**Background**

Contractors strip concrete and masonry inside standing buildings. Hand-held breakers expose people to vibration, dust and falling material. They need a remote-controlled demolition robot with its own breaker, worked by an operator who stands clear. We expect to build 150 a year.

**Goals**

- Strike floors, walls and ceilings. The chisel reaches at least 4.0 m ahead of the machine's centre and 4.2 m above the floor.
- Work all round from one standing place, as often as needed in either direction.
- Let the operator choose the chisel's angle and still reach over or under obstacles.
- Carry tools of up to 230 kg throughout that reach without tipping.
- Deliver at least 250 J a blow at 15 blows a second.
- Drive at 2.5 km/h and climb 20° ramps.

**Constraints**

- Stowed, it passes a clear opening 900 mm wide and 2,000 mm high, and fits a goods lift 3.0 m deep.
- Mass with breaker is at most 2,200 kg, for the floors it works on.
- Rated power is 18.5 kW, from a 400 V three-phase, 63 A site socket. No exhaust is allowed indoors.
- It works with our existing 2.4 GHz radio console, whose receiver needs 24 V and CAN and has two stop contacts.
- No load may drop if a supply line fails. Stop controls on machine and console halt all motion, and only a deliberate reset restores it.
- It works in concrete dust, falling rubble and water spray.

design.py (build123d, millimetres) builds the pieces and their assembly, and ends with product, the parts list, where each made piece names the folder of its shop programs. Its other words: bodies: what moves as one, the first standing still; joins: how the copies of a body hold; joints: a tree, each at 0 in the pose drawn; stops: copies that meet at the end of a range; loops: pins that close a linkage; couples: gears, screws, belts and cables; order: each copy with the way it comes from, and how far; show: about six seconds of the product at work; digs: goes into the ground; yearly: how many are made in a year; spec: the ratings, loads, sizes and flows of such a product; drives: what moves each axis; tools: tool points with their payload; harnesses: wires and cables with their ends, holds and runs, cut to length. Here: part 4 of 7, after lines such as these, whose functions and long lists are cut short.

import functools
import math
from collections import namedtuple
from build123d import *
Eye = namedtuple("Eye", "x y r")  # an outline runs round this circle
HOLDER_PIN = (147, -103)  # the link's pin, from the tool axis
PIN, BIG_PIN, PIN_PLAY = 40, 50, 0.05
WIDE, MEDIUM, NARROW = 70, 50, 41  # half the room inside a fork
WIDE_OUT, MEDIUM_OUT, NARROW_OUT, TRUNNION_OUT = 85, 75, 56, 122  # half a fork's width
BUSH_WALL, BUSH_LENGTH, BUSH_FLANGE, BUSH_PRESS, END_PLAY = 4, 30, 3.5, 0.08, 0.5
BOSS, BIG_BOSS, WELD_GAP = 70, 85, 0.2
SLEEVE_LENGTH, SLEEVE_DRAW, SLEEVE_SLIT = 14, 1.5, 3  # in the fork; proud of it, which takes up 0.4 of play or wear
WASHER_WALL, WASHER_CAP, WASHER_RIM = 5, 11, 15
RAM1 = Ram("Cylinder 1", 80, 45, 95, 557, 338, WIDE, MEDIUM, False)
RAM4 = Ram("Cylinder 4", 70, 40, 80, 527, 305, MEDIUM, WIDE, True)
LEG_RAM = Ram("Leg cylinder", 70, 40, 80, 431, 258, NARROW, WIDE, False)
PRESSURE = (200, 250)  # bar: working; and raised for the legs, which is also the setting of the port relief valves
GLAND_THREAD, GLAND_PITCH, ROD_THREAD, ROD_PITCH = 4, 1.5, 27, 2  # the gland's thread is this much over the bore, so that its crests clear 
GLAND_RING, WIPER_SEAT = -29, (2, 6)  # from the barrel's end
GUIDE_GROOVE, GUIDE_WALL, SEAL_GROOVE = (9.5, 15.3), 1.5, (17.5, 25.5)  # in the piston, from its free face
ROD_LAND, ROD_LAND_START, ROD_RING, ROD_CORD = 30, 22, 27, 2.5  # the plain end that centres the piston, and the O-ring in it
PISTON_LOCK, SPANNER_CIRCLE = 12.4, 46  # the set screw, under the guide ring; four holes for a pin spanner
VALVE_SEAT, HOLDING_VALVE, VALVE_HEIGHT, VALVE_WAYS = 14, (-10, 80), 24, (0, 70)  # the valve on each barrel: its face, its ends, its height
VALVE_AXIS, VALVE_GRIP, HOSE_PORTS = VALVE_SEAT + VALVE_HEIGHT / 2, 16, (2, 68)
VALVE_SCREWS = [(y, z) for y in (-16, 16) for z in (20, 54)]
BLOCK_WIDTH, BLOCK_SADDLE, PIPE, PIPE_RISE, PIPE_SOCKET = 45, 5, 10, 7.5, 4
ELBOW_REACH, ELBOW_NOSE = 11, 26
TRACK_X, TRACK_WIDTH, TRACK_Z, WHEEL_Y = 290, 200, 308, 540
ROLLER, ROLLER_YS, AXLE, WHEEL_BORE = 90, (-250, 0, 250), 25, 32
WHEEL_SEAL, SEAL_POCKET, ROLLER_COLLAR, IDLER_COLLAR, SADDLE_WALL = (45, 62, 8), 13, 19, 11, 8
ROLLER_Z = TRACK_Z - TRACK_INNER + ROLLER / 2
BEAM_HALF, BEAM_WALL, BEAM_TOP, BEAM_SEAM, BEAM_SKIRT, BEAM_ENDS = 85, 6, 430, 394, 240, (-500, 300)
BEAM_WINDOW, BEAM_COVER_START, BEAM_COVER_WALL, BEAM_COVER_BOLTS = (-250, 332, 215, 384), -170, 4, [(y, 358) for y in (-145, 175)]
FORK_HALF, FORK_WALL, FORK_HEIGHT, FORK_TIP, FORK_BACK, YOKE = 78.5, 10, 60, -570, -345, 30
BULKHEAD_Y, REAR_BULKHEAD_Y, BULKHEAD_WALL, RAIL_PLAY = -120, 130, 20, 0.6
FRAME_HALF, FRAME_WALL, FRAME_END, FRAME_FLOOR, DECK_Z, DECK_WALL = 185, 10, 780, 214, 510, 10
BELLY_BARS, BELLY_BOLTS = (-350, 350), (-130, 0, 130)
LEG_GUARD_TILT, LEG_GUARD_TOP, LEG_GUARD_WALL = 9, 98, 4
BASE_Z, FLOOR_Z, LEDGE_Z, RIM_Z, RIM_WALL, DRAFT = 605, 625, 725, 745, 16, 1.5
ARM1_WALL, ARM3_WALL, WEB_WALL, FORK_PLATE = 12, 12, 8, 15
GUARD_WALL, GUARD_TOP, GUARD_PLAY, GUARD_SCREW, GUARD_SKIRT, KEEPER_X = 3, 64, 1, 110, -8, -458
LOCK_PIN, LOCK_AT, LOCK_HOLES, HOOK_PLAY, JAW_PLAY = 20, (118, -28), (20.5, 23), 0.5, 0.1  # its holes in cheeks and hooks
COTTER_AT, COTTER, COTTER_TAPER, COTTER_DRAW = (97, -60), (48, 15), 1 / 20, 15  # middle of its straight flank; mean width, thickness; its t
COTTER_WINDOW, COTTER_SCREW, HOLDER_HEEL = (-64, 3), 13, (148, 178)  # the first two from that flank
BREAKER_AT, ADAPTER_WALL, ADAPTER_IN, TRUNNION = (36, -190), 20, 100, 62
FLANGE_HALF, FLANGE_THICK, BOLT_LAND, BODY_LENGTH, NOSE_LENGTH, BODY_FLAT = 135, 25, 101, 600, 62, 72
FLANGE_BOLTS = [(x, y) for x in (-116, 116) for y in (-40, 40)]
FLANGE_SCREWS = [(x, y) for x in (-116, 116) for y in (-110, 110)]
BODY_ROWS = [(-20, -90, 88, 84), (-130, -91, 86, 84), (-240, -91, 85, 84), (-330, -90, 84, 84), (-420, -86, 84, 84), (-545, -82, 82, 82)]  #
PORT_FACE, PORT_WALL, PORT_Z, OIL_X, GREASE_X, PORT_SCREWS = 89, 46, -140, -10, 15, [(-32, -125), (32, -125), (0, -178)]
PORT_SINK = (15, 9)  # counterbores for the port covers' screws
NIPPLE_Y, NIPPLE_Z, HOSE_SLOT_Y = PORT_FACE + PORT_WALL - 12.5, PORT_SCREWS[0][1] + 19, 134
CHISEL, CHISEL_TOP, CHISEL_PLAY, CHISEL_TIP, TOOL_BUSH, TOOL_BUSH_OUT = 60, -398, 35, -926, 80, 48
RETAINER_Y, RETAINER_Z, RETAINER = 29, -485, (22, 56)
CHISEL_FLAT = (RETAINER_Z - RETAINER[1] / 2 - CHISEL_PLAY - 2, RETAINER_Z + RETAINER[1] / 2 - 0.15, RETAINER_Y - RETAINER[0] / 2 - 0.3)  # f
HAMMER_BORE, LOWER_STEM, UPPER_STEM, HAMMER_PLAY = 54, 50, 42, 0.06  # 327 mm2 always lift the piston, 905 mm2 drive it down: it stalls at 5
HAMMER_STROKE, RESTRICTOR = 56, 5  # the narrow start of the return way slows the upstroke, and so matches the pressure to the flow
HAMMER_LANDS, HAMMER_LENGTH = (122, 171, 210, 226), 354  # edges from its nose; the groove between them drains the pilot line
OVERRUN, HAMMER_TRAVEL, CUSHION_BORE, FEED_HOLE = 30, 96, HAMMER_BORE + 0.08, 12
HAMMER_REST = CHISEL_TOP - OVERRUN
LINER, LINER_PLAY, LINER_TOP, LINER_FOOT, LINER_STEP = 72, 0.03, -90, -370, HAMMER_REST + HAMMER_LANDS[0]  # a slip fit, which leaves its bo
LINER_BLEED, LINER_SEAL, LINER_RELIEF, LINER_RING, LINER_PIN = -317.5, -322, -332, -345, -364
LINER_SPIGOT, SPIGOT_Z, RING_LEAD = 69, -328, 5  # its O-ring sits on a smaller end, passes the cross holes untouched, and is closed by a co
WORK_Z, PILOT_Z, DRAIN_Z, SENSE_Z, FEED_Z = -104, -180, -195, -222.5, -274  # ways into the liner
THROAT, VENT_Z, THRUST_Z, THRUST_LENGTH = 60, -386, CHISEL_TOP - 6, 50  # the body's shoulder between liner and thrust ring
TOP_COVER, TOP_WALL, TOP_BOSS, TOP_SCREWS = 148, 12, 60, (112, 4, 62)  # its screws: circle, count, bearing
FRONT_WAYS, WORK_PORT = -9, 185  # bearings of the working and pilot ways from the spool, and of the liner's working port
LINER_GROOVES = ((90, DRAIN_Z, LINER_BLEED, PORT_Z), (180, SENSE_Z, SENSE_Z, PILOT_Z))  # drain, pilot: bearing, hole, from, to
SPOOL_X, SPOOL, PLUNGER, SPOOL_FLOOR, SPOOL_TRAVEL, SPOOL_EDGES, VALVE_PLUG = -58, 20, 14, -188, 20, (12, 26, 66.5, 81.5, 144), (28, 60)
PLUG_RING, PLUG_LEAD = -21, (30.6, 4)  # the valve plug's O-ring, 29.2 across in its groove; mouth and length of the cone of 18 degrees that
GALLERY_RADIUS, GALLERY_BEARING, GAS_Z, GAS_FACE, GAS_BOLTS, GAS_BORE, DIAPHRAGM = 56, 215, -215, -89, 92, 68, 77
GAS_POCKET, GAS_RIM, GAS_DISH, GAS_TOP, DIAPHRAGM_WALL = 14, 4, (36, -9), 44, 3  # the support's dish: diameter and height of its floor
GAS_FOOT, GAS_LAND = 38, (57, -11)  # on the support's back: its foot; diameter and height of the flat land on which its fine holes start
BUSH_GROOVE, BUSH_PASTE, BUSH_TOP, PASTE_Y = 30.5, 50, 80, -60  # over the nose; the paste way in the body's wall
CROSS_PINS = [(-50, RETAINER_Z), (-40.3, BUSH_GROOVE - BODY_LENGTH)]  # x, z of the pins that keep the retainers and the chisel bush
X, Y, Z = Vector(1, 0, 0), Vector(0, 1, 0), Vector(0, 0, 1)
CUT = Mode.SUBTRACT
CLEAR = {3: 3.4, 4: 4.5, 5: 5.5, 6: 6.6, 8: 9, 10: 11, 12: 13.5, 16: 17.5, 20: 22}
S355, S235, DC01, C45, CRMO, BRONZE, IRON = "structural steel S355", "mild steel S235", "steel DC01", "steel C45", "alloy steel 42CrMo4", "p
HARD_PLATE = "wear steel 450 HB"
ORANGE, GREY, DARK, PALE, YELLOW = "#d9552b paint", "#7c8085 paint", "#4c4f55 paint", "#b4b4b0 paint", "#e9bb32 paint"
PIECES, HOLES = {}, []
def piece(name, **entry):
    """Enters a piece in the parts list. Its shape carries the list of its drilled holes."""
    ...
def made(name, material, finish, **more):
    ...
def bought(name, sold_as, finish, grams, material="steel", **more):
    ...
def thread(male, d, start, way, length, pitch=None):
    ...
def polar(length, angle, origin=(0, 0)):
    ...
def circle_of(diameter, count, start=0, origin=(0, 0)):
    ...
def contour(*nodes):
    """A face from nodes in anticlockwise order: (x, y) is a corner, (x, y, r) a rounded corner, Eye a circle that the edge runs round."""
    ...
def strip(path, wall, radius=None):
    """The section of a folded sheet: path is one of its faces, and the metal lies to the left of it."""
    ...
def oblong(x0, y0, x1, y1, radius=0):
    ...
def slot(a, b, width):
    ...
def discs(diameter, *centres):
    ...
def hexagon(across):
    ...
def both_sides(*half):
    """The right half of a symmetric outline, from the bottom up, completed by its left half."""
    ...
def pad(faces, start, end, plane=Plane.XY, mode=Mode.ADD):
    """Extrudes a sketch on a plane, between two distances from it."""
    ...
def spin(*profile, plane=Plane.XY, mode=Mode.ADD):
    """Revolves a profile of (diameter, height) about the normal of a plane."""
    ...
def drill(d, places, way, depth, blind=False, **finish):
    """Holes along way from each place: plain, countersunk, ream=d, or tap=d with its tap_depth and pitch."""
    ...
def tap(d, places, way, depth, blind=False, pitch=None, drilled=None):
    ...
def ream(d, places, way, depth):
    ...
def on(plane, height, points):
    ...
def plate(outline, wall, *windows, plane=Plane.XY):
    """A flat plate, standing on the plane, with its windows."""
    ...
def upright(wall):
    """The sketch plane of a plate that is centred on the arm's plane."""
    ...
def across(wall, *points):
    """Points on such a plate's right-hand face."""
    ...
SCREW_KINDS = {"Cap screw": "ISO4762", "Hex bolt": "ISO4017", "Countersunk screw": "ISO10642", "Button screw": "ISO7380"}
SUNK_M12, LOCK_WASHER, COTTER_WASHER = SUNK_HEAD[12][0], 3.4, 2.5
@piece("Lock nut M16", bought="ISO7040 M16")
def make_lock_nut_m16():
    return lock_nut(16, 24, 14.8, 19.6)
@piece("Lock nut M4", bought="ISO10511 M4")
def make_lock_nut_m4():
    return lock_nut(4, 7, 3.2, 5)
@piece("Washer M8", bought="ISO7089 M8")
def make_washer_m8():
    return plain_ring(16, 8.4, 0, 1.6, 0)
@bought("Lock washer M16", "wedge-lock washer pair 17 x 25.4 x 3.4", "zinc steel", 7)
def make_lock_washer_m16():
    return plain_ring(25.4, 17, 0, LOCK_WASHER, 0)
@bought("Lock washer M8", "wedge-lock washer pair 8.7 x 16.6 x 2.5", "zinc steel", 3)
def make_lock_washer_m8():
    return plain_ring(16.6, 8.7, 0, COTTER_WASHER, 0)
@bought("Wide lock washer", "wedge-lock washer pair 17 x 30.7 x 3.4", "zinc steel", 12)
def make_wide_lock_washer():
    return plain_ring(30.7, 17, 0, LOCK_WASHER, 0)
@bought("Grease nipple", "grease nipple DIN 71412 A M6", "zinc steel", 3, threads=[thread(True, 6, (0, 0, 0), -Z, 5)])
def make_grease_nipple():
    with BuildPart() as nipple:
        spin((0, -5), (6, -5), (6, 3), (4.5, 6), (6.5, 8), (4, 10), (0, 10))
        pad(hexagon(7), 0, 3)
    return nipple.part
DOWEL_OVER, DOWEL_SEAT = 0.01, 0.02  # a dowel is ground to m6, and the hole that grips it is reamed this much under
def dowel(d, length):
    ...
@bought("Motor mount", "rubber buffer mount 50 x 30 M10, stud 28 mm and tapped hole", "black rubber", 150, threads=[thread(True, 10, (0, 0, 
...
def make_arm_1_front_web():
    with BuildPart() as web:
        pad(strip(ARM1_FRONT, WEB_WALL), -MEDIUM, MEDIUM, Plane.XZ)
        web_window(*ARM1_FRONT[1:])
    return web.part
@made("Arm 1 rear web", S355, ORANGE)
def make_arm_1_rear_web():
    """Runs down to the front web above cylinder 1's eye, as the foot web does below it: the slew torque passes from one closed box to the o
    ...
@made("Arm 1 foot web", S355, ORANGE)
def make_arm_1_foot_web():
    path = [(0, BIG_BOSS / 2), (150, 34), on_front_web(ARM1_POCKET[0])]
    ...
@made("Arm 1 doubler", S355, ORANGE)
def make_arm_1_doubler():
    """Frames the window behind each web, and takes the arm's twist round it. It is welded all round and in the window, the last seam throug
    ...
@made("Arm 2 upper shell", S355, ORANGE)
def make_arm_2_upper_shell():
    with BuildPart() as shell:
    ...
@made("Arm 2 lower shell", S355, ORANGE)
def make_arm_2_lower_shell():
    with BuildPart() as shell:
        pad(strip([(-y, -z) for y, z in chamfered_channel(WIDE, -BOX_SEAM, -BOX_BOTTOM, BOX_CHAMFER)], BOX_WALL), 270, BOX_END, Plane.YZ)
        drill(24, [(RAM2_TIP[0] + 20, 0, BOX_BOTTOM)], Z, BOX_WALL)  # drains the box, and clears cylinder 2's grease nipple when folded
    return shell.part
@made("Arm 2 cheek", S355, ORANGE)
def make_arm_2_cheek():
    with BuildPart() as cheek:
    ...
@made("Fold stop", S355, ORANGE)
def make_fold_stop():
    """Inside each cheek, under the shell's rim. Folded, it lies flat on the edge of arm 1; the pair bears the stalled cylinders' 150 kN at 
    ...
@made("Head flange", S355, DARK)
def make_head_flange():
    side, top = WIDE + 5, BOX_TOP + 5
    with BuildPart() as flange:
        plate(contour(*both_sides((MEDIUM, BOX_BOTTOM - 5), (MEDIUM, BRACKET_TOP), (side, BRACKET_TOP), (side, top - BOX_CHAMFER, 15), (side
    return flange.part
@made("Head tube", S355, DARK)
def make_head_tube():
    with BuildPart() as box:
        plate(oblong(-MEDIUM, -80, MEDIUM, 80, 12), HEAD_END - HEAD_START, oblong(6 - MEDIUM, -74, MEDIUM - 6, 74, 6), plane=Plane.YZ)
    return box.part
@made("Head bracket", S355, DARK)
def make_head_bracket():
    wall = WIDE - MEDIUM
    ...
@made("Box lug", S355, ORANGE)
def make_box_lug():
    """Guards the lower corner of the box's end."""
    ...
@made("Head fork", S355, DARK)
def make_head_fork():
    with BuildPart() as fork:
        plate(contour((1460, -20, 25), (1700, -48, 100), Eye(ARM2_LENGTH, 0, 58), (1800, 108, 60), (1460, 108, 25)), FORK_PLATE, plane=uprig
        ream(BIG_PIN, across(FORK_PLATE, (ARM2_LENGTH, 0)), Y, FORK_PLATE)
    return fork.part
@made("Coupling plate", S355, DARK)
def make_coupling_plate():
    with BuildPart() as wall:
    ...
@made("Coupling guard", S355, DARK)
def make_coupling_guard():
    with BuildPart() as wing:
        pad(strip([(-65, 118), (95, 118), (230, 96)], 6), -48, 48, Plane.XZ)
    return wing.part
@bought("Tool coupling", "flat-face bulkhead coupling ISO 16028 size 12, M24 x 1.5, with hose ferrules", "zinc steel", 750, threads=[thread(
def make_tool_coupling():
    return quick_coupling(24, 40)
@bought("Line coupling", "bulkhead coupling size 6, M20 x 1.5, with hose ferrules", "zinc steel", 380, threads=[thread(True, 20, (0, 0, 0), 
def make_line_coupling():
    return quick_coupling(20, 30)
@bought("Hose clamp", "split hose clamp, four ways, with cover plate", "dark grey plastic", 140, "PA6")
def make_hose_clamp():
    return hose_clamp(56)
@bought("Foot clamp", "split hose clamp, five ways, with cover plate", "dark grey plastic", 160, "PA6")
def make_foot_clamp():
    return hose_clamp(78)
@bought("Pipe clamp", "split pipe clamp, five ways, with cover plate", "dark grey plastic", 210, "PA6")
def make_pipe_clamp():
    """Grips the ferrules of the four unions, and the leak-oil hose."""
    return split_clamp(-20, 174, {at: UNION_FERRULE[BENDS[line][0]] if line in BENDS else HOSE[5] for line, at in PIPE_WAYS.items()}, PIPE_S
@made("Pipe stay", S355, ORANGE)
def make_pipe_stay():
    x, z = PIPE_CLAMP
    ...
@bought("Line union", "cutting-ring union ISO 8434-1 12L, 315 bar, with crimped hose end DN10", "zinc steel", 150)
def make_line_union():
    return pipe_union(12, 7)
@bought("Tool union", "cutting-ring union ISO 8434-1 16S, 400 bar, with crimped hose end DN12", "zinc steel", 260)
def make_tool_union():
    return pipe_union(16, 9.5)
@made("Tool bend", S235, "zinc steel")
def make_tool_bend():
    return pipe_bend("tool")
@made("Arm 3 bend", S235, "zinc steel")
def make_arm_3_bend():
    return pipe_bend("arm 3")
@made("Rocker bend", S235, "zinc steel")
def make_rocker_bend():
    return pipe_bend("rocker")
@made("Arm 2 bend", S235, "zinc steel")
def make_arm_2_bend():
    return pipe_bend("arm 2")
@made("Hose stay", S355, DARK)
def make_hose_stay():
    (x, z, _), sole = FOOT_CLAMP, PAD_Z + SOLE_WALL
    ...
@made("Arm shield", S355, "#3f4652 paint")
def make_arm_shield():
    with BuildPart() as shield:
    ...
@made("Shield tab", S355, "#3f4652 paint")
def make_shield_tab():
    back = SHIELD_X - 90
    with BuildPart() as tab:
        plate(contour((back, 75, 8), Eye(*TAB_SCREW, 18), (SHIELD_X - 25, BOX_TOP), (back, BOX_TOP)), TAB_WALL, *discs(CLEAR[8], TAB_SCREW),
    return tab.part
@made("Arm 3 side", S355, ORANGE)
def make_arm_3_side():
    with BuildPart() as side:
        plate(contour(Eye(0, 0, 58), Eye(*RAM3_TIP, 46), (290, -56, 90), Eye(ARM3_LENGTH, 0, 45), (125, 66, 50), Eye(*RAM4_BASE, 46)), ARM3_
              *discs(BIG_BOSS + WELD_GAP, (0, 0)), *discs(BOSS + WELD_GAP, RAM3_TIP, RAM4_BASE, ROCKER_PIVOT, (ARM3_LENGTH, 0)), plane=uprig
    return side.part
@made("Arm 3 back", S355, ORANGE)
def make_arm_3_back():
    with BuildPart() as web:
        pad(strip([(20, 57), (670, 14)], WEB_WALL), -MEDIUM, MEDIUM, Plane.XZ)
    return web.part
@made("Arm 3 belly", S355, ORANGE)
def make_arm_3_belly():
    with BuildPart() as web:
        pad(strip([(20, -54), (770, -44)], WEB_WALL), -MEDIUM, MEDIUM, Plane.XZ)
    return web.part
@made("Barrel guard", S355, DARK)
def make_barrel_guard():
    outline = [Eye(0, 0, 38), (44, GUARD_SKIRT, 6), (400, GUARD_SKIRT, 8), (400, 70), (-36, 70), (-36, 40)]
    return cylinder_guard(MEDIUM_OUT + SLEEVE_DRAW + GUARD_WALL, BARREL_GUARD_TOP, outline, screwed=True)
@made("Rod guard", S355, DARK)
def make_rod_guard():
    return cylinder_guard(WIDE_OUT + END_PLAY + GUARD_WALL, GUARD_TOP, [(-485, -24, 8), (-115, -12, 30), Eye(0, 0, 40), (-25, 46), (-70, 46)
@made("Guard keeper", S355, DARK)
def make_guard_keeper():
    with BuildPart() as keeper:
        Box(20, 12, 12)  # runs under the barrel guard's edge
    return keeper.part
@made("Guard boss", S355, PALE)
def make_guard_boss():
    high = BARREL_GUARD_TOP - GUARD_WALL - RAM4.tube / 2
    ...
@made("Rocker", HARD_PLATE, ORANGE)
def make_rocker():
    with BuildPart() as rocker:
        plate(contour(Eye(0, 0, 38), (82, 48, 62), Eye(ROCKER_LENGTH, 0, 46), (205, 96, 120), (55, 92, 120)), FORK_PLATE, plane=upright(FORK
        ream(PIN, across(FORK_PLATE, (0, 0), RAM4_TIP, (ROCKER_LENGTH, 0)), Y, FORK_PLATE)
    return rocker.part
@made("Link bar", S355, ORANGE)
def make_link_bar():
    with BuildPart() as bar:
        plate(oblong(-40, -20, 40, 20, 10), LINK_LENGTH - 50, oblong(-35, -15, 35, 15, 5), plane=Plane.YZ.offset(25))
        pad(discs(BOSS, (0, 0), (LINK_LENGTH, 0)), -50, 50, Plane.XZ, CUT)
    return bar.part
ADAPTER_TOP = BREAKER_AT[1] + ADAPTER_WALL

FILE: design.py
@made("Holder cheek", HARD_PLATE, DARK)
def make_holder_cheek():
    (x, z), half, (toe, heel) = COTTER_AT, COTTER[1] / 2 + HOOK_PLAY, HOLDER_HEEL
    outline = contour(Eye(0, 0, 42), (25, -85, 30), (96, ADAPTER_TOP + 5), (toe - 10, ADAPTER_TOP + 5), (toe, ADAPTER_TOP), (heel, ADAPTER_TOP), Eye(*HOLDER_PIN, 42), Eye(*LOCK_AT, 22), (46, -4, 14))
    with BuildPart() as cheek:
        plate(outline, FORK_PLATE, *discs(TRUNNION + WELD_GAP), *discs(LOCK_HOLES[0], LOCK_AT), oblong(x + COTTER_WINDOW[0], z - half, x + COTTER_WINDOW[1], z + half), plane=upright(FORK_PLATE))
        ream(PIN, across(FORK_PLATE, HOLDER_PIN), Y, FORK_PLATE)
    return cheek.part


@made("Lock spacer", S355, DARK)
def make_lock_spacer():
    """The lock pin's nuts draw the hooks against these."""
    return plain_ring(34, LOCK_PIN + 1, WIDE_OUT, ADAPTER_IN - HOOK_PLAY, 0)


LOCK_GRIP, LOCK_THREAD = 2 * (ADAPTER_IN + ADAPTER_WALL), 28


@made("Lock pin", CRMO, "blackened steel", threads=[thread(True, 16, way * (LOCK_GRIP / 2 + LOCK_THREAD), -way, LOCK_THREAD - 2) for way in (Z, -Z)])
def make_lock_pin():
    shank, shoulder, end = LOCK_PIN, LOCK_GRIP / 2 - 2, LOCK_GRIP / 2 + LOCK_THREAD
    side = [(shank, shoulder - 2), (shank - 2, shoulder), (13, shoulder), (13, shoulder + 4), (16, shoulder + 4), (16, end - 1.5), (13, end), (0, end)]
    with BuildPart() as pin:
        spin(*[(across, -z) for across, z in side[::-1]], *side)
    return pin.part


@made("Holder tie", S355, DARK)
def make_holder_tie():
    with BuildPart() as tie:
        pad(strip([(38, -90), (82, -141)], 12), -WIDE, WIDE, Plane.XZ)
    return tie.part


COTTER_HEAD = (-165, -LOCK_GRIP / 2 - COTTER_DRAW)


def cotter_back(y):
    """A point of the tapered flank."""
    return y * COTTER_TAPER - COTTER[0], y


@made("Cotter", HARD_PLATE, DARK)
def make_cotter():
    """A self-locking wedge. The screw through its head draws it in, to about 60 kN on the two hooks, and keeps it there."""
    (end, neck), tip, gib = COTTER_HEAD, -COTTER_HEAD[1], COTTER_SCREW + 9
    with BuildPart() as cotter:
        plate(contour((*cotter_back(end), 4), (gib, end, 2), (gib, neck, 2), (0, neck), (0, tip, 5), (*cotter_back(tip), 5)), COTTER[1], plane=Plane.XY.offset(-COTTER[1] / 2))
        drill(CLEAR[8] + 1, [(COTTER_SCREW, end, 0)], Y, neck - end)
    return cotter.part


@made("Cotter bed", HARD_PLATE, DARK)
def make_cotter_bed():
    """The counter-wedge, welded through both cheeks"""
    with BuildPart() as bed:
        plate(contour((COTTER_WINDOW[0], -WIDE_OUT), cotter_back(-WIDE_OUT), cotter_back(WIDE_OUT), (COTTER_WINDOW[0], WIDE_OUT)), COTTER[1], plane=Plane.XY.offset(-COTTER[1] / 2))
    return bed.part


# ================================================================ breaker
@made("Adapter plate", S355, DARK)
def make_adapter_plate():
    with BuildPart() as base:
        edge = [(-140, -138, 12), (-55, -165, 40), (55, -165, 40), (152, -138, 12)]
        plate(contour(*edge, *[(x, -y, r) for x, y, r in edge[::-1]]), ADAPTER_WALL, *[slot((-30, y), (30, y), 34) for y in (-HOSE_SLOT_Y, HOSE_SLOT_Y)], *discs(TOP_BOSS + 1))
        drill(CLEAR[16], on(Plane.XY, 0, FLANGE_BOLTS), Z, ADAPTER_WALL)
        tap(16, on(Plane.XY, 0, FLANGE_SCREWS), Z, ADAPTER_WALL)
    return base.part


def hook_plate(stock=0):
    """Stock is left in the jaw, which is ground in line with its partner."""
    jaw, horn = (TRUNNION + JAW_PLAY) / 2, COTTER_AT[0]
    with BuildPart() as hook:
        plate(contour((-68, ADAPTER_TOP), (182, ADAPTER_TOP), (180, -85, 40), Eye(*LOCK_AT, LOCK_AT[0] - horn), (horn, -112, 15), (0, -100, 20), (10, 0), (10, 54, 8), (-55, 54, 45), (-88, -45, 120)),
              ADAPTER_WALL, contour(Eye(0, 0, jaw - stock), Eye(30, 0, jaw + 3)), *discs(LOCK_HOLES[1], LOCK_AT), plane=upright(ADAPTER_WALL))
        tap(8, across(ADAPTER_WALL, (horn + COTTER_SCREW, COTTER_AT[1])), Y, ADAPTER_WALL)
    return hook.part


@made("Adapter hook", HARD_PLATE, DARK)
def make_adapter_hook():
    return hook_plate()


def port_outline(grow=0):
    return contour(*[Eye(x, z, 19 + grow) for x, z in (PORT_SCREWS[0], PORT_SCREWS[2], PORT_SCREWS[1])])


def breaker_casting(stock=0):
    """The one-piece body, parted on its plane of symmetry; stock is left on the port faces."""
    lean = math.tan(math.radians(DRAFT))
    with BuildPart() as body:
        for z, back, front, half in BODY_ROWS:
            with BuildSketch(Plane(((back + front) / 2, 0, z))):
                Ellipse((front - back) / 2 + 0.5, half)
        loft()
        flat = contour((BODY_FLAT, -620), (120, -620), (120, -220), (92, -220), (BODY_FLAT, -380))
        loft([Plane.XZ.offset(y) * Pos(-abs(y) * lean, 0) * flat for y in (-100, 0, 100)], ruled=True, mode=CUT)
        for side in (1, -1):
            half = Plane.XZ if side > 0 else Plane.XZ.rotated((0, 0, 180))
            extrude(half * oblong(-FLANGE_HALF, -FLANGE_THICK - 4, FLANGE_HALF, 6, 4), FLANGE_HALF, taper=DRAFT)
            pad(Rot(0, 0, 90 + 90 * side) * contour(*both_sides((45, 102, 15), (70, FLANGE_HALF + 5))), -FLANGE_THICK - 5, 7, mode=CUT)  # way for the hoses
            loft([half.offset(50) * port_outline(10), half.offset(PORT_FACE + stock) * port_outline(-stock / 5)])
            pin_boss = [slot((side * CROSS_PINS[0][0], RETAINER_Z), (side * CROSS_PINS[0][0], NOSE_LENGTH - BODY_LENGTH - 12), wide) for wide in (62, 34)]
            loft([half.offset(y) * face for y, face in zip((0, 76), pin_boss)])
            add(Solid.make_cone(16, 2, 90, Plane((PORT_SCREWS[1][0] + 2, side * 66, PORT_SCREWS[1][1] - 5), z_dir=(0, side * 0.08, -1))))  # the port boss runs out in a rib
            loft([half.offset(y) * oblong(-x, -BODY_LENGTH - 5 + y * lean, x, NOSE_LENGTH - BODY_LENGTH - y * lean, 5) for y, x in ((0, 88), (52, 86), (88, 52))], ruled=True)
        spin((0, 60), (140, 60), (114, -GAS_FACE + 1), (0, -GAS_FACE + 3), plane=Plane((0, 0, GAS_Z), z_dir=-X))  # accumulator's seat
    return body.part


PLUG_SINK, PLUG_LENGTH, BODY_BACK = 8, 12, -90
LINER_SEAT = [(LINER_SPIGOT, SPIGOT_Z - RING_LEAD - 1), (LINER, SPIGOT_Z - 1), (LINER, -TOP_WALL - RING_LEAD), (LINER + 3, -TOP_WALL)]  # with a cone for the liner's O-ring, and one for the guide's
PLUG_MOUTH = [(VALVE_PLUG[0], -TOP_WALL - PLUG_LEAD[1]), (PLUG_LEAD[0], -TOP_WALL)]


def plugged_ways():
    """Plug size, mouth, way out and depth of the pressure gallery, its feed under the piston, the working way, the pilot way and the paste way to the chisel bush, which is drilled from both ends and across."""
    out, front = Vector(polar(1, GALLERY_BEARING)), Vector(polar(1, FRONT_WAYS))
    return [(24, out * GALLERY_RADIUS - Z * TOP_WALL, Z, 4 - FEED_Z - TOP_WALL), (16, out * 90 + Z * FEED_Z, out, 57), *[(16, Vector(SPOOL_X, 0, z) + front * 146, front, 144) for z in (WORK_Z, PILOT_Z)],
            *[(24, Vector(GREASE_X, PASTE_Y, z), way, BODY_LENGTH / 2) for z, way in ((-TOP_WALL, Z), (-BODY_LENGTH, -Z))], (12, Vector(GREASE_X, -88, BUSH_PASTE - BODY_LENGTH), -Y, 56)]


def on_shoulder(bore, d):
    """How far beyond the end of a bore its coned shoulder lies, at a diameter."""
    return 0.3 * (bore - 0.3 - d)


@made("Breaker body", IRON, YELLOW)
def make_breaker_body():
    with BuildPart() as body:
        add(breaker_casting())
        pad(oblong(-200, -200, 200, 200), -BODY_LENGTH, 0, mode=Mode.INTERSECT)
        pad(oblong(-90, GAS_Z - 66, 90, GAS_Z + 66), GAS_FACE - 10, GAS_FACE, Plane.YZ, CUT)
        pad([Rot(0, 0, turn) * oblong(BOLT_LAND, -200, 200, 200) for turn in (0, 180)], -FLANGE_THICK - 8, -FLANGE_THICK, mode=CUT)  # lands for the bolt heads
        pad(retainer_slots(), -120, 120, Plane.YZ, CUT)
        pad(discs(GAS_BORE, (0, GAS_Z)), GAS_FACE, GAS_FACE + GAS_POCKET, Plane.YZ, CUT)  # oil side of the accumulator
        pad(discs(TOP_COVER), -TOP_WALL, 0, mode=CUT)
        drill(THROAT, [(0, 0, 0)], -Z, BODY_LENGTH)
        for d, mouth, way, depth in ((LINER_SPIGOT, (0, 0, 0), -Z, -LINER_FOOT), (TOOL_BUSH, (0, 0, -BODY_LENGTH), Z, BODY_LENGTH + THRUST_Z),
                                     (SPOOL, (SPOOL_X, 0, 0), -Z, -SPOOL_FLOOR), (VALVE_PLUG[0], (SPOOL_X, 0, 0), -Z, VALVE_PLUG[1])):
            drill(d - 0.3, [mouth], way, depth, blind=True, ream=d)
        spin((0, LINER_SEAT[0][1]), *LINER_SEAT, (0, -TOP_WALL), mode=CUT)
        spin((0, PLUG_MOUTH[0][1]), *PLUG_MOUTH, (0, -TOP_WALL), plane=Plane((SPOOL_X, 0, 0)), mode=CUT)  # lead-in for the valve plug's O-ring; its edges are polished round
        for size, mouth, out, depth in plugged_ways():
            tap(size, [mouth], -out, PLUG_SINK + PLUG_LENGTH + 3, blind=abs(out.Z) == 1, pitch=1.5, drilled=depth)
        tap(16, [(BODY_BACK, 0, VENT_Z)], X, PLUG_SINK + PLUG_LENGTH + 3, pitch=1.5, drilled=66)  # vents the striking chamber
        ream(8 - DOWEL_SEAT, [(BODY_BACK, 0, LINER_PIN)], X, 60)
        drill(6, [(GAS_FACE + GAS_POCKET, -26, GAS_Z + 7.5 * k) for k in range(-2, 3)], X, 31)  # from the accumulator to the gallery
        tap(12, on(Plane.XY, -TOP_WALL, circle_of(*TOP_SCREWS)), -Z, 26, blind=True)
        drill(CLEAR[16], on(Plane.XY, 0, FLANGE_BOLTS + FLANGE_SCREWS), -Z, FLANGE_THICK)
        for side, z in ((1, WORK_Z + 32), (-1, WORK_Z - 29)):  # return on the left; pressure on the right, through the gallery
            tap(8, [(x, side * PORT_FACE, height) for x, height in PORT_SCREWS], Y * -side, 16, blind=True)
            port = Vector(-side * OIL_X, side * PORT_FACE, PORT_Z)
            way = Vector(SPOOL_X, 0, z) - port
            drill(8, [(x, side * 90, height) for x, height in CROSS_PINS], Y * -side, 90)
            if side > 0:
                drill(14, [port - way.normalized() * 10], way, round(way.length) - 8, blind=True)
                drill(RESTRICTOR, [port + way - way.normalized() * 18], way, 16)
            else:
                drill(14, [port - way.normalized() * 10], way, round(way.length) + 8)
        drill(7, [(0.4 - OIL_X, PORT_FACE + 2, PORT_Z)], Vector(OIL_X, LINER / 2 - PORT_FACE), 60)  # drains the piston's groove
        drill(6, [(GREASE_X, -PORT_FACE, PORT_Z)], Y, PORT_FACE + PASTE_Y, blind=True)  # chisel paste
        tap(8, on(Plane.YZ, GAS_FACE, circle_of(GAS_BOLTS, 6, 0, (0, GAS_Z))), X, 16, blind=True)
    return body.part


def retainer_slots():
    wide, long = RETAINER
    return [slot((y, RETAINER_Z - (long - wide) / 2), (y, RETAINER_Z + (long - wide) / 2), wide) for y in (-RETAINER_Y, RETAINER_Y)]


PORT_RINGS, RING_SEAT = ((22, 2.5), (7, 2.5)), 1.9  # bore and cord; depth of their seats


@piece("Oil port ring", bought="ORING 22x2.5", material="rubber NBR")
def make_oil_port_ring():
    return o_ring(*PORT_RINGS[0])


@piece("Paste port ring", bought="ORING 7x2.5", material="rubber NBR")
def make_paste_port_ring():
    return o_ring(*PORT_RINGS[1])


@made("Port cover", S355, YELLOW)
def make_port_cover():
    with BuildPart() as cover:
        plate(port_outline(), PORT_WALL)
        pad(discs(PORT_SINK[0], *PORT_SCREWS), PORT_WALL - PORT_SINK[1], PORT_WALL, mode=CUT)
        drill(CLEAR[8], on(Plane.XY, 0, PORT_SCREWS), Z, PORT_WALL - PORT_SINK[1])
        for x, size, (ring, cord) in zip((OIL_X, GREASE_X), (18, 12), PORT_RINGS):
            pad(discs(ring + 2 * cord, (x, PORT_Z)), 0, RING_SEAT, mode=CUT)
            drill(size - 6, [(x, PORT_Z, 0)], Z, NIPPLE_Y - PORT_FACE - 2, blind=True)
            tap(size, [(x, NIPPLE_Z, NIPPLE_Y - PORT_FACE)], -Y, 14, blind=True, pitch=1.5, drilled=34)
    return cover.part


NIPPLE_LENGTH = 45


def hose_nipple(size, ferrule):
    with BuildPart() as nipple:
        spin((size - 7, -11), (size, -11), (size, 16), (ferrule, 18), (ferrule, NIPPLE_LENGTH), (size / 2 - 2, NIPPLE_LENGTH))
        plate(hexagon(ferrule - 1), 10, *discs(size - 7))
    return nipple.part


@bought("Breaker nipple", "hose end M18 x 1.5 with crimped ferrule, DN12", "zinc steel", 120, threads=[thread(True, 18, (0, 0, 0), -Z, 11, 1.5)])
def make_breaker_nipple():
    return hose_nipple(18, 24)


@bought("Grease line nipple", "hose end M12 x 1.5 with crimped ferrule, DN5", "zinc steel", 65, threads=[thread(True, 12, (0, 0, 0), -Z, 11, 1.5)])
def make_grease_line_nipple():
    return hose_nipple(12, 16)


def on_seat(d):
    """A point of the cone of 45 degrees on which the piston rests, from the liner's step."""
    return (d - HAMMER_BORE) / 2


def liner_blank(cushion=CUSHION_BORE):
    """The groove under its step bleeds the cushion's pressure off before the seal."""
    seat, spigot, relief = LINER - LINER_PLAY, LINER_SPIGOT - 2 * LINER_PLAY, LOWER_STEM + 3
    foot = [(d, LINER_FOOT - on_shoulder(LINER_SPIGOT, d)) for d in (THROAT + 1, LINER_SPIGOT - 1)]
    with BuildPart() as liner:
        spin((relief, foot[0][1]), *foot, (spigot, LINER_FOOT + 2), *groove(spigot, LINER_SPIGOT - 4.8, LINER_RING - 2, LINER_RING + 2), (spigot, SPIGOT_Z - 1), (seat, SPIGOT_Z),
             (seat, LINER_TOP), (HAMMER_BORE + 2, LINER_TOP), (HAMMER_BORE, LINER_TOP - 1), *groove(HAMMER_BORE, HAMMER_BORE + 5, FEED_Z + FEED_HOLE / 2, FEED_Z - FEED_HOLE / 2)[:3],
             (cushion, FEED_Z - FEED_HOLE / 2), (cushion, LINER_STEP + on_seat(cushion)), (LOWER_STEM, LINER_STEP + on_seat(LOWER_STEM)),
             *groove(LOWER_STEM, relief, LINER_BLEED + 1.5, LINER_BLEED - 1.5), *groove(LOWER_STEM, LOWER_STEM + 6, LINER_SEAL, LINER_SEAL - 6), (LOWER_STEM, LINER_RELIEF), (relief, LINER_RELIEF))
    return liner.part


@made("Hammer liner", CRMO, "steel")
def make_hammer_liner():
    with BuildPart() as liner:
        add(liner_blank())
        for bearing, _, start, end in LINER_GROOVES:
            pad(slot((0, start), (0, end), 12), LINER / 2 - 3.5, LINER, Plane.YZ.rotated((0, 0, bearing)), CUT)
        pad(slot((0, LINER_FOOT - 10), (0, LINER_PIN + 2), 8.2), LINER / 2 - 5, LINER, Plane.YZ.rotated((0, 0, 180)), CUT)  # the dowel in this slot turns its ports to the body's ways
        for d, bearing, z in [(7, bearing, hole) for bearing, hole, *_ in LINER_GROOVES] + [(14.5, WORK_PORT, WORK_Z), (FEED_HOLE - 0.5, GALLERY_BEARING, FEED_Z), (2.5, LINER_GROOVES[0][0], LINER_BLEED)]:
            drill(d, [(*polar(LINER / 2 + 1, bearing), z)], Vector(polar(-1, bearing)), 14)
    return liner.part


@bought("Liner dowel", "dowel pin ISO 8734 8 x 55", "steel", 21)
def make_liner_dowel():
    return dowel(8, 55)


@made("Hammer piston", "case-hardening steel 16MnCr5", "steel")
def make_hammer_piston():
    (lower, land, upper), (first, second, third, last) = (d - HAMMER_PLAY for d in (LOWER_STEM, HAMMER_BORE, UPPER_STEM)), HAMMER_LANDS
    with BuildPart() as piston:
        spin((0, 0), (lower - 2, 0), (lower, 3), (lower, first + on_seat(lower)), (land, first + on_seat(land)), *groove(land, HAMMER_BORE - 1.5, second, third), (land, last), (upper, last + 4),
             (upper, HAMMER_LENGTH - 2), (upper - 2, HAMMER_LENGTH), (0, HAMMER_LENGTH))
    return piston.part


GUIDE_SEAL, GUIDE_RING = 6, 22  # over the guide's lower face


@made("Hammer guide", BRONZE, "bronze")
def make_hammer_guide():
    """Slips in over the piston, and holds the liner down under the top cover."""
    seat, top = LINER - 0.06, -LINER_TOP - TOP_WALL
    with BuildPart() as guide:
        spin((UPPER_STEM + 2, 0), (seat - 2, 0), (seat, 2), *groove(seat, LINER - 4.8, GUIDE_RING - 2, GUIDE_RING + 2), (seat, top), (UPPER_STEM, top),
             *groove(UPPER_STEM, UPPER_STEM + 6, GUIDE_SEAL + 6, GUIDE_SEAL), (UPPER_STEM, 1))
    return guide.part


TOP_ROOM, TOP_VENT, PLUG_NECK = HAMMER_REST + HAMMER_LENGTH + HAMMER_TRAVEL, -14, 14


@made("Top cover", CRMO, "blackened steel")
def make_top_cover():
    """Keeps guide and valve plug in; its boss takes the piston's tail, and centres the adapter"""
    rim, room = TOP_COVER - 0.3, UPPER_STEM + 4
    with BuildPart() as cover:
        spin((room, -TOP_WALL), (rim - 2, -TOP_WALL), (rim, 1 - TOP_WALL), (rim, 0), (TOP_BOSS, 0), (TOP_BOSS, TOP_ROOM + 8), (TOP_BOSS - 4, TOP_ROOM + 10), (0, TOP_ROOM + 10), (0, TOP_ROOM), (room, TOP_ROOM))
        drill(CLEAR[12], on(Plane.XY, 0, circle_of(*TOP_SCREWS)), -Z, TOP_WALL, countersink=SUNK_M12)
        drill(PLUG_NECK + 1, [(SPOOL_X, 0, 0)], -Z, TOP_WALL)
        tap(10, [(TOP_VENT, 0, TOP_ROOM + 10)], -Z, 10, pitch=1)
    return cover.part


@bought("Upper hammer seal", "breaker piston seal 42 x 48 x 6, polyurethane u-cup, 400 bar", "blue rubber", 3, "TPU")
def make_upper_hammer_seal():
    return lip_seal(UPPER_STEM, UPPER_STEM + 6, 5.5)


@bought("Lower hammer seal", "breaker piston seal 50 x 56 x 6, polyurethane u-cup, 400 bar", "blue rubber", 3, "TPU")
def make_lower_hammer_seal():
    return lip_seal(LOWER_STEM, LOWER_STEM + 6, 5.5)


@bought("Guide seal", "O-ring 67 x 3, NBR", "black rubber", 2, "rubber NBR")
def make_guide_seal():
    return o_ring(LINER - 5, 3)


@bought("Liner seal", "O-ring 64 x 3, NBR", "black rubber", 2, "rubber NBR")
def make_liner_seal():
    return o_ring(LINER_SPIGOT - 5, 3)


@bought("Valve plug seal", "O-ring 23 x 3, NBR", "black rubber", 1, "rubber NBR")
def make_valve_plug_seal():
    return o_ring(VALVE_PLUG[0] - 5, 3)


def spool_blank():
    land, plunger, (nose, pilot, low, high, top) = SPOOL - 0.04, PLUNGER - 0.04, SPOOL_EDGES
    with BuildPart() as spool:
        spin((0, -2.3), (12, -2.3), (12, nose), (land, nose), *groove(land, 12, pilot, low), (land, high), (plunger, high), (plunger, top - 1), (plunger - 2, top), (0, top))  # its nose lands in the drill's cone
    return spool.part


@made("Valve spool", "case-hardening steel 16MnCr5", "steel")
def make_valve_spool():
    """Pressure on the plunger holds it down, and the working way drains. Pilot oil under it lifts it, and the working way gets pressure."""
    with BuildPart() as spool:
        add(spool_blank())
        drill(6.8, [(0, 0, SPOOL_EDGES[-1])], -Z, 92, blind=True)
        drill(5, [(6, 0, 55)], -X, 12)
    return spool.part


def plug_blank():
    seat, long = VALVE_PLUG[0] - 0.08, VALVE_PLUG[1]
    with BuildPart() as plug:
        spin((0, -long), (seat - 0.6, -long), (seat, 1 - long), *groove(seat, VALVE_PLUG[0] - 4.8, PLUG_RING - 2, PLUG_RING + 2), (seat, -TOP_WALL), (PLUG_NECK, -TOP_WALL), (PLUG_NECK, -0.2), (0, -0.2))
    return plug.part


@made("Valve plug", C45, "steel")
def make_valve_plug():
    long = VALVE_PLUG[1]
    with BuildPart() as plug:
        add(plug_blank())
        tap(6, [(0, 0, -0.2)], -Z, 8, blind=True)  # for a puller
        drill(PLUNGER - 0.2, [(0, 0, -long)], Z, long + SPOOL_FLOOR + SPOOL_EDGES[-1] + SPOOL_TRAVEL - 0.5, blind=True, ream=PLUNGER)
    return plug.part


def headed_plug(size, length, head, key):
    with BuildPart() as plug:
        spin((0, -length), (size, -length), (size, 0), (head, 0), (head, 4.5), (0, 4.5))
        pad(hexagon(key), -1, 4.5, mode=CUT)
    return plug.part


def taper_plug(size, length, key):
    with BuildPart() as plug:
        pad(discs(size), -length, 0)  # its thread tapers 1:16 and is set with sealant
        pad(hexagon(key), -length / 2, 0, mode=CUT)
    return plug.part


@bought("Taper plug M24", "screw plug DIN 906 M24 x 1.5", "zinc steel", 34, threads=[thread(True, 24, (0, 0, 0), -Z, PLUG_LENGTH, 1.5)])
def make_taper_plug_m24():
    return taper_plug(24, PLUG_LENGTH, 12)


@bought("Taper plug M16", "screw plug DIN 906 M16 x 1.5", "zinc steel", 13, threads=[thread(True, 16, (0, 0, 0), -Z, 10, 1.5)])
def make_taper_plug_m16():
    return taper_plug(16, 10, 8)


@bought("Taper plug M12", "screw plug DIN 906 M12 x 1.5", "zinc steel", 8, threads=[thread(True, 12, (0, 0, 0), -Z, 10, 1.5)])
def make_taper_plug_m12():
    return taper_plug(12, 10, 6)


@bought("Gas screw", "nitrogen filling screw M10 x 1 with captive seal", "zinc steel", 8, threads=[thread(True, 10, (0, 0, 0), -Z, 10, 1)])
def make_gas_screw():
    return headed_plug(10, 10, 14, 5)


@bought("Vent plug", "sintered breather plug M10 x 1", "brass", 8, "brass", threads=[thread(True, 10, (0, 0, 0), -Z, 10, 1)])
def make_vent_plug():
    return headed_plug(10, 10, 14, 5)


@bought("Chamber vent", "sintered breather plug M16 x 1.5, flush", "brass", 12, "brass", threads=[thread(True, 16, (0, 0, 0), -Z, 10, 1.5)])
def make_chamber_vent():
    return taper_plug(16, 10, 8)


GAS_SEAT = [(0, GAS_DISH[1]), GAS_DISH, (46, -6.5), (58, GAS_RIM - 1.5), (62, GAS_RIM), (GAS_BORE - 0.2, GAS_RIM)]  # the dished face on which the diaphragm lies while the oil is off
GAS_NIP = GAS_RIM + 0.8 * DIAPHRAGM_WALL


@made("Diaphragm support", CRMO, "steel")
def make_diaphragm_support():
    with BuildPart() as dish:
        spin((0, -GAS_POCKET), (GAS_FOOT, -GAS_POCKET), (GAS_FOOT, GAS_LAND[1]), GAS_LAND, (GAS_LAND[0] + 3, -6), (GAS_BORE + 0.05, -4), (GAS_BORE + 0.05, 0), *GAS_SEAT[::-1])
        drill(1.5, on(Plane.XY, GAS_LAND[1], [at for k, circle in enumerate((43, 48, 53)) for at in circle_of(circle, 30, 6 * k)]), Z, -GAS_LAND[1])
    return dish.part

def diaphragm_faces():
    """The oil side and the gas side, each from the axis to the rim of the bead. The middle is thickened to a button."""
    neck = GAS_RIM + DIAPHRAGM_WALL
    return [*GAS_SEAT, (GAS_BORE, 0), (DIAPHRAGM, 0)], [(0, -4.5), (26, -4.5), (34.6, -6), (42.6, -4), (54.6, 4), (60.2, neck), (GAS_BORE, neck), (GAS_BORE + 2, neck + 0.6), (DIAPHRAGM - 0.5, neck + 0.6)]


@made("Diaphragm", "rubber NBR", "black rubber")
def make_diaphragm():
    """A moulded cup that rolls through without stretching; its bead is trapped behind the support's rim."""
    oil, gas = diaphragm_faces()
    with BuildPart() as cup:
        spin(*oil, *gas[::-1])
    return cup.part


@made("Accumulator cover", CRMO, YELLOW)
def make_accumulator_cover():
    recess, roof = DIAPHRAGM + 3.5, GAS_TOP - 12
    with BuildPart() as cover:
        spin((recess, 0), (110, 0), (110, 22), (76, 22), (70, GAS_TOP), (0, GAS_TOP), (0, roof), (54, roof), (60, GAS_NIP + 1.5), (63, GAS_NIP), (recess, GAS_NIP))  # the recess squeezes neck and bead
        tap(10, [(15, 0, GAS_TOP)], -Z, 12, pitch=1)  # charged with nitrogen to 70 bar
        drill(CLEAR[8], on(Plane.XY, 22, circle_of(GAS_BOLTS, 6, 30)), -Z, 22)
    return cover.part


@made("Chisel bush", CRMO, "steel")
def make_chisel_bush():
    """Paste comes round its outer groove, and through two holes into the inner one."""
    seat, paste = TOOL_BUSH + BUSH_PRESS, (BUSH_PASTE - 4, BUSH_PASTE + 4)
    with BuildPart() as bush:
        spin((CHISEL + 4, -TOOL_BUSH_OUT), (TOOL_BUSH - 2, -TOOL_BUSH_OUT), (TOOL_BUSH + 6, 6 - TOOL_BUSH_OUT), (TOOL_BUSH + 6, 0), (TOOL_BUSH - 1, 0), (TOOL_BUSH - 1, 3),
             (seat, 3), *groove(seat, TOOL_BUSH - 8, BUSH_GROOVE - 4.5, BUSH_GROOVE + 4.5), *groove(seat, TOOL_BUSH - 4, *paste), (seat, BUSH_TOP - 3), (TOOL_BUSH - 2, BUSH_TOP),
             (CHISEL, BUSH_TOP), *groove(CHISEL, CHISEL + 3, *paste[::-1]), (CHISEL, 2 - TOOL_BUSH_OUT))
        for way in (Y, -Y):
            drill(5, [way * TOOL_BUSH / 2 + Z * BUSH_PASTE], -way, 10)
    return bush.part


@made("Thrust ring", CRMO, "steel")
def make_thrust_ring():
    seat, throat, cone = TOOL_BUSH + BUSH_PRESS, LOWER_STEM + 1, CHISEL_TOP - THRUST_Z - 10
    top = [(d, on_shoulder(TOOL_BUSH, d)) for d in (TOOL_BUSH - 2, THROAT + 1)]
    with BuildPart() as ring:
        spin((CHISEL + 2, -THRUST_LENGTH), (seat, -THRUST_LENGTH), (seat, -2), *top, (throat, top[1][1]), (throat, cone + (CHISEL - throat) / 2), (CHISEL, cone), (CHISEL, 1 - THRUST_LENGTH))
    return ring.part


@made("Chisel", CRMO, "#aab2bc steel")
def make_chisel():
    shank, top, (low, high, waist) = CHISEL - 0.3, CHISEL_TOP - CHISEL_PLAY, CHISEL_FLAT
    with BuildPart() as chisel:
        spin((0, CHISEL_TIP), (10, CHISEL_TIP), (shank - 10, CHISEL_TIP + 30), (shank, CHISEL_TIP + 80), (shank, top - 10), (shank - 10, top - 5), (shank - 10, top), (0, top))
        pad([oblong(waist, low, 60, high, 11), oblong(-60, low, -waist, high, 11)], -40, 40, Plane.YZ, CUT)  # flats for the retainers
    return chisel.part


@made("Retainer", CRMO, "blackened steel")
def make_retainer():
    wide, long = RETAINER
    with BuildPart() as bar:
        pad(slot(((wide - long) / 2, 0), ((long - wide) / 2, 0), wide - 0.3), -66, 66)
        drill(8.2, [(0, wide / 2, CROSS_PINS[0][0])], -Y, wide)
    return bar.part


@bought("Retainer pin", "spring pin ISO 8752 8 x 120", "blackened steel", 30)
def make_retainer_pin():
    return plain_ring(8, 5, -60, 60, 0)


# ================================================================ where each piece goes, and in which order
PLACES, BODIES = {}, {"chassis": []}
JOINS, ORDER, JOINTS, LOOPS, STOPS, COUPLES, DRIVES, FLOWS = ([] for _ in range(8))


def toward(point, way, x=None):
    """A place whose z points along way."""
    return Location(Plane(Vector(point), x_dir=x, z_dir=way))


def pivot(point, rise=0.0):
    """A place in a link's plane, with x rising by an angle."""
    return Pos(point[0], 0, point[1]) * Rot(0, -rise, 0)


def rise_of(a, b):
    return math.degrees(math.atan2(b[1] - a[1], b[0] - a[0]))


def listed(vector):
    return [round(v, 4) for v in Vector(vector)]

class Bench:
    """Pieces put here belong to one body, stand in one frame and join one list of steps. Without steps given, it is a group built aside."""

    def __init__(self, body, frame=Pos(), steps=None):
        self.body, self.frame, self.steps = body, frame, [] if steps is None else steps

    def to(self, body=None, frame=Pos()):
        return Bench(body or self.body, self.frame * frame, self.steps)

    def aside(self, body=None, frame=Pos()):
        return Bench(body or self.body, self.frame * frame)

    def point(self, *at):
        return (self.frame * Pos(Vector(*at))).position

    def way(self, *way):
        return self.point(*way) - self.frame.position

    def step(self, names, way, travel, **more):
        if isinstance(way, list):
            more["path"] = [listed(self.way(move)) for move in way]
        elif self.steps and "in_place" not in more:
            more.update({"from": listed(self.way(way).normalized()), "travel": travel})
        self.steps.append({"put": names, **more})

    def copy(self, name, at=Pos(), **joins):
        PLACES.setdefault(name, []).append(self.frame * at)
        copy = f"{name}-{len(PLACES[name])}"
        BODIES.setdefault(self.body, []).append(copy)
        JOINS.extend([copy, other, how] for how, others in joins.items() for other in ([others] if isinstance(others, str) else others))
        return copy

    def put(self, name, at=Pos(), way=Z, travel=300, in_place=None, **joins):
        copies = [self.copy(name, place, **joins) for place in (at if isinstance(at, list) else [at])]
        self.step(copies, way, travel, **({"in_place": in_place} if in_place else {}))
        return copies if isinstance(at, list) else copies[0]

    def fit(self, name, points, way, travel=60, x=None, **joins):
        """Round pieces that go in along their own axis."""
        return self.put(name, [toward(point, way, x) for point in points], way, travel, **joins)

    def screws(self, kind, d, length, points, way, singly=False, via=None):
        """via gives, for a screw's place, the moves that bring it from the side into line with its hole."""
        name = f"{kind} M{d}x{length}"
        PIECES[name] = {"bought": f"{SCREW_KINDS[kind]} M{d}x{length}"}
        for batch in [[point] for point in points] if singly or via else [points]:
            self.put(name, [toward(point, way) for point in batch], [way * (length + 2), *via(Vector(batch[0]))] if via else way, length + 2)

    def take(self, name, group, way=Z, travel=600):
        self.steps.append({"group": name, "steps": group.steps})
        self.step(["@" + name], way, travel)

    def hinge(self, on, at=(0, 0, 0), axis=-Y, span=None, **more):
        """Hinges this bench's body on another; the joint takes the body's name."""
        JOINTS.append({"name": self.body, "type": "hinge", "on": on, "moves": self.body, "at": listed(self.point(at)), "axis": listed(self.way(axis)), **({"range": span} if span else {}), **more})

    def slide(self, on, at, runner, ends, **more):
        """Lets this bench's body slide along z; ends gives the copy that the runner meets at each end of its travel."""
        JOINTS.append({"name": self.body, "type": "slide", "on": on, "moves": self.body, "at": listed(self.point(at)), "axis": listed(self.way(Z)), "range": list(ends), **more})
        STOPS.extend({"joint": self.body, "at": travel, "between": [runner, wall]} for travel, wall in ends.items())

    def end(self, copy, by, at, out, **more):
        """Where a hose or cable ends on a copy."""
        return {"on": copy, "by": by, "at": listed(self.point(at)), "out": listed(self.way(out)), **more}

    def pair(self, name, y, at=Pos(), travel=120, **joins):
        return [self.put(name, Pos(0, side * y, 0) * at, Y * side, travel, **joins) for side in (-1, 1)]

    def collars(self, name, points, plates):
        for side, wall in zip((-1, 1), plates):
            self.fit(name, [(x, 0, z) for x, z in points], Y * side, weld=wall)

    def bushes(self, name, point, fork, boss):
        for side in (-1, 1):
            self.fit(name, [(point[0], side * boss_half(fork), point[1])], Y * side, 40, press=boss)

    def boss(self, name, point, out, travel=60, **joins):
        """A boss across the link, with its grease hole facing out."""
        return self.fit(name, [(point[0], 0, point[1])], Y, travel, -out, **joins)[0]

    def line(self, bush, point, boss, out):
        """Gives a boss its two bushes and its grease nipple."""
        self.bushes(bush, point, WIDE, boss)
        self.fit("Grease nipple", [Vector(point[0], 0, point[1]) + out * (BIG_BOSS if bush == "Main bush" else BOSS) / 2], out, 12)

    def pin(self, name, point, half, washer="Pin washer", plates=((), ())):
        """plates: loose plates, which are held only by the sleeves that the cones press into their bores."""
        (x, z), seat = point, half + SLEEVE_DRAW
        self.fit(name, [(x, 0, z)], -Y, 2 * half + 15)
        for side in (-1, 1):
            self.fit("Main sleeve" if name == "Main pin" else "Pin sleeve", [(x, side * half, z)], Y * side, 25, press=plates[side > 0])
            self.fit(washer, [(x, side * seat, z)], Y * side, 20)
            if washer == "Leg washer":
                self.screws("Hex bolt", 12, 30, [(x, side * (seat + WASHER_WALL), z)], Y * side)
            else:
                self.screws("Countersunk screw", 12, 35, [(x, side * (seat + WASHER_CAP), z)], Y * side)


RAMS = {}  # by the axis that each cylinder turns: its two hose ends


def build_cylinder(ram, parent, base, child, tip, ports_on, feed):
    """Builds a cylinder aside, between a point of each of two benches. ports_on: 1 left of its axis or -1 right; feed: the way its hoses leave, along it."""
    start, end = parent.point(base[0], 0, base[1]), child.point(tip[0], 0, tip[1])
    length, axis, name = (end - start).length, (end - start).normalized(), child.body
    barrel = Bench(f"{name} barrel", toward(start, axis, axis.cross(parent.way(Y)) * ports_on))
    eyes = {WIDE: "Wide eye", MEDIUM: "Medium eye", NARROW: "Narrow eye"}

    def line_eye(bench, eye, fork, z):
        bench.bushes("Pin bush", (0, z), fork, eye)
        bench.fit("Grease nipple", [(-BOSS / 2, 0, z)], -X, 20)

    shell = barrel.put(f"{ram.name} barrel")
    near, far = [Pos(ram.tube / 2, 0, z) * Rot(180 * ram.block_at_gland, 0, 0) for z in port_heights(ram)]
    valve = barrel.to(frame=near)
    valve.fit("Port stub", [(0, 0, 0)], X, weld=shell)
    block = valve.put("Port block" if ram.bore == RAM1.bore else "Port block 70", way=X, travel=60, weld=shell)
    pipe = valve.put(f"{ram.name} pipe", Pos(PIPE_RISE, 0, 0), [Z * 10, X * 60], weld=block)
    barrel.to(frame=far).put("Corner block", way=[Z * 8, X * 60], weld=[shell, pipe])
    guard = toward((0, 0, 0), X, Z) * Rot(0, -LEG_GUARD_TILT, 0)
    if ram is RAM4:
        barrel.fit("Guard boss", [(-ram.tube / 2, 0, GUARD_SCREW)], -X, weld=shell)
    cap = barrel.put(f"Cylinder cap {ram.bore}", way=-Z, travel=60, weld=shell)
    eye = barrel.put(eyes[ram.base_eye], Rot(-90, 0, 0), -Z, 60, weld=cap)
    if ram is LEG_RAM:
        barrel.put("Guard post", guard, X, 90, weld=shell)
        barrel.put("Guard stay", guard, X, 60, weld=eye)
    line_eye(barrel, eye, ram.base_eye, 0)
    valve.put("Load holding valve" if ram is LEG_RAM else "Counterbalance valve", way=[X * 2, Z * 70, X * 60])
    valve.screws("Cap screw", 6, 25, on(Plane.YZ, VALVE_SEAT + VALVE_GRIP, VALVE_SCREWS), X)
    ports = []
    for (seat, out), chamber in zip(hose_seats(ram is LEG_RAM), (near, far)):
        nose = Z * (-feed if ram.block_at_gland else feed)
        mouth = seat + out * ELBOW_REACH + nose * ELBOW_NOSE
        if ram is not LEG_RAM:
            FLOWS.append({"of": "hydraulic oil", "bar": PRESSURE[1], "in": listed(valve.point(mouth - nose * 3)), "out": listed(barrel.point(ram.bore / 2 - 5, 0, chamber.position.Z))})
        ports.append(valve.end(valve.fit("Hose elbow", [seat], out, 60, nose)[0], "fitting", mouth, nose))

    rod, low, top = barrel.aside(f"{name} rod"), length - rod_length(ram), barrel_end(ram)
    bar = rod.put(f"{ram.name} rod", Pos(0, 0, low))
    line_eye(rod, rod.put(eyes[ram.rod_eye], Pos(0, 0, length) * Rot(90, 0, 0), Z, 60, weld=bar), ram.rod_eye, length)
    head = barrel.aside(frame=Pos(0, 0, top))
    gland = head.put(f"Gland {ram.bore}")
    head.put(f"Rod seal {ram.rod}", Pos(0, 0, -11.6), -Z, 50)
    head.put(f"Wiper {ram.rod}", Pos(0, 0, WIPER_SEAT[0]), Z, 30)
    head.put(f"Gland ring {ram.bore}", Pos(0, 0, GLAND_RING), -Z, 30)
    rod.take(f"{name} gland", head, -Z, ram.closed)
    rod.put("Rod ring", Pos(0, 0, low + ROD_RING), -Z, 50)
    plug = rod.aside(frame=Pos(0, 0, low))
    piston = plug.put(f"Piston {ram.bore}")
    plug.put(f"Piston seal {ram.bore}", Pos(0, 0, SEAL_GROOVE[0] + 0.5), -Z, 40)
    rod.take(f"{name} piston", plug, -Z, 60)
    rod.fit("Piston screw", [(ROD_THREAD / 2 + 8, 0, low + PISTON_LOCK)], X)
    rod.put(f"Guide ring {ram.bore}", Pos(0, 0, low), in_place="wound")
    barrel.take(f"{name} rod", rod, Z, ram.closed)

    barrel.hinge(parent.body, axis=Y)
    rod.slide(barrel.body, (0, 0, 0), piston, {round(ram.closed - length, 2): cap, round(ram.closed + ram.stroke - length, 2): gland})
    LOOPS.append({"between": [rod.body, child.body], "at": listed(end), "axis": listed(parent.way(Y))})
    rated, peak = (round(bar / 10 * math.pi * ram.bore ** 2 / 4, -3) for bar in PRESSURE)
    # Rated as it pushes; it pulls with two thirds of that. Its brake is the oil that the valve on its barrel traps until the other line has pressure.
    DRIVES.append({"joint": rod.body, "by": [shell, piston], "rated": rated, "peak": peak, "speed": 50 if ram is LEG_RAM else 100, "brake": True})
    RAMS[name] = {"ports": sorted(ports, key=lambda port: Vector(port["at"]).dot(parent.way(Y))), "guard": barrel.frame * guard}
    return barrel


chassis = Bench("chassis", steps=ORDER)


def weld_track_frame():
    deck = chassis.put("Frame deck", Pos(0, 0, DECK_Z))
    sides = chassis.put("Frame side", [Pos(side * (FRAME_HALF - FRAME_WALL / 2), 0, 0) for side in (1, -1)], -Z, weld=deck)
    chassis.put("Ring seat", Pos(0, 0, DECK_Z + DECK_WALL), weld=deck)
    chassis.put("Belly bar", [Pos(0, y, FRAME_FLOOR + 4) for y in BELLY_BARS], -Z, weld=sides)
    for turn in (0, 180):
        chassis.to(frame=Rot(0, 0, turn)).put("Frame end", Pos(0, -FRAME_END, 0), -Y, weld=[deck, *sides])
    for side, wall, name in zip((1, -1), sides, ("right", "left")):
        pads = chassis.put("Beam pad", [Pos(0, y, 0) * Rot(0, 0, 90 - 90 * side) for y in (-380, BULKHEAD_Y + BULKHEAD_WALL / 2, REAR_BULKHEAD_Y + BULKHEAD_WALL / 2)], X * side, weld=wall)
        unit = chassis.aside(frame=Pos(side * TRACK_X, 0, 0))
        top = unit.put("Beam top")
        webs = [unit.put("Beam side", Pos(x * (BEAM_HALF - BEAM_WALL / 2), 0, 0), -Z, weld=[top] + pads * (x != side)) for x in (1, -1)]
        unit.put("Beam bulkhead", [Pos(0, y, 0) for y in (BULKHEAD_Y, REAR_BULKHEAD_Y)], -Z, weld=webs)
        for x, web in zip((1, -1), webs):
            unit.put("Fork rail", [Pos(x * (BEAM_HALF - BEAM_WALL - 6), -450, TRACK_Z + z * (FORK_HEIGHT / 2 + 6 + RAIL_PLAY)) for z in (1, -1)], -Y, weld=web)
            unit.put("Axle saddle", [Pos(x * (BEAM_HALF - BEAM_WALL - SADDLE_WALL / 2), y, ROLLER_Z) for y in ROLLER_YS], -Z, weld=web)
        unit.fit("Cover lug", on(Plane.YZ, side * (BEAM_HALF - BEAM_WALL), BEAM_COVER_BOLTS), X * -side, x=Y, weld=webs[side < 0])
        chassis.take(f"{name} beam", unit, X * side, 300)


def fit_axle(wheel, hub, kind, room):
    """Bushes, seals with their lips outward so that fresh grease can pass, axle and collars."""
    wheel.bushes("Wheel bush", (0, 0), room, hub)
    fixed = wheel.to("chassis")
    axle = fixed.fit(f"{kind} axle", [(0, 0, 0)], Y, 170)
    for way in (-Y, Y):
        wheel.put("Wheel seal", toward(way * (boss_half(room) + SEAL_POCKET - 0.5), -way), way, 40, press=hub)
        fixed.fit(f"{kind} collar", [way * room], way, 40, press=axle)
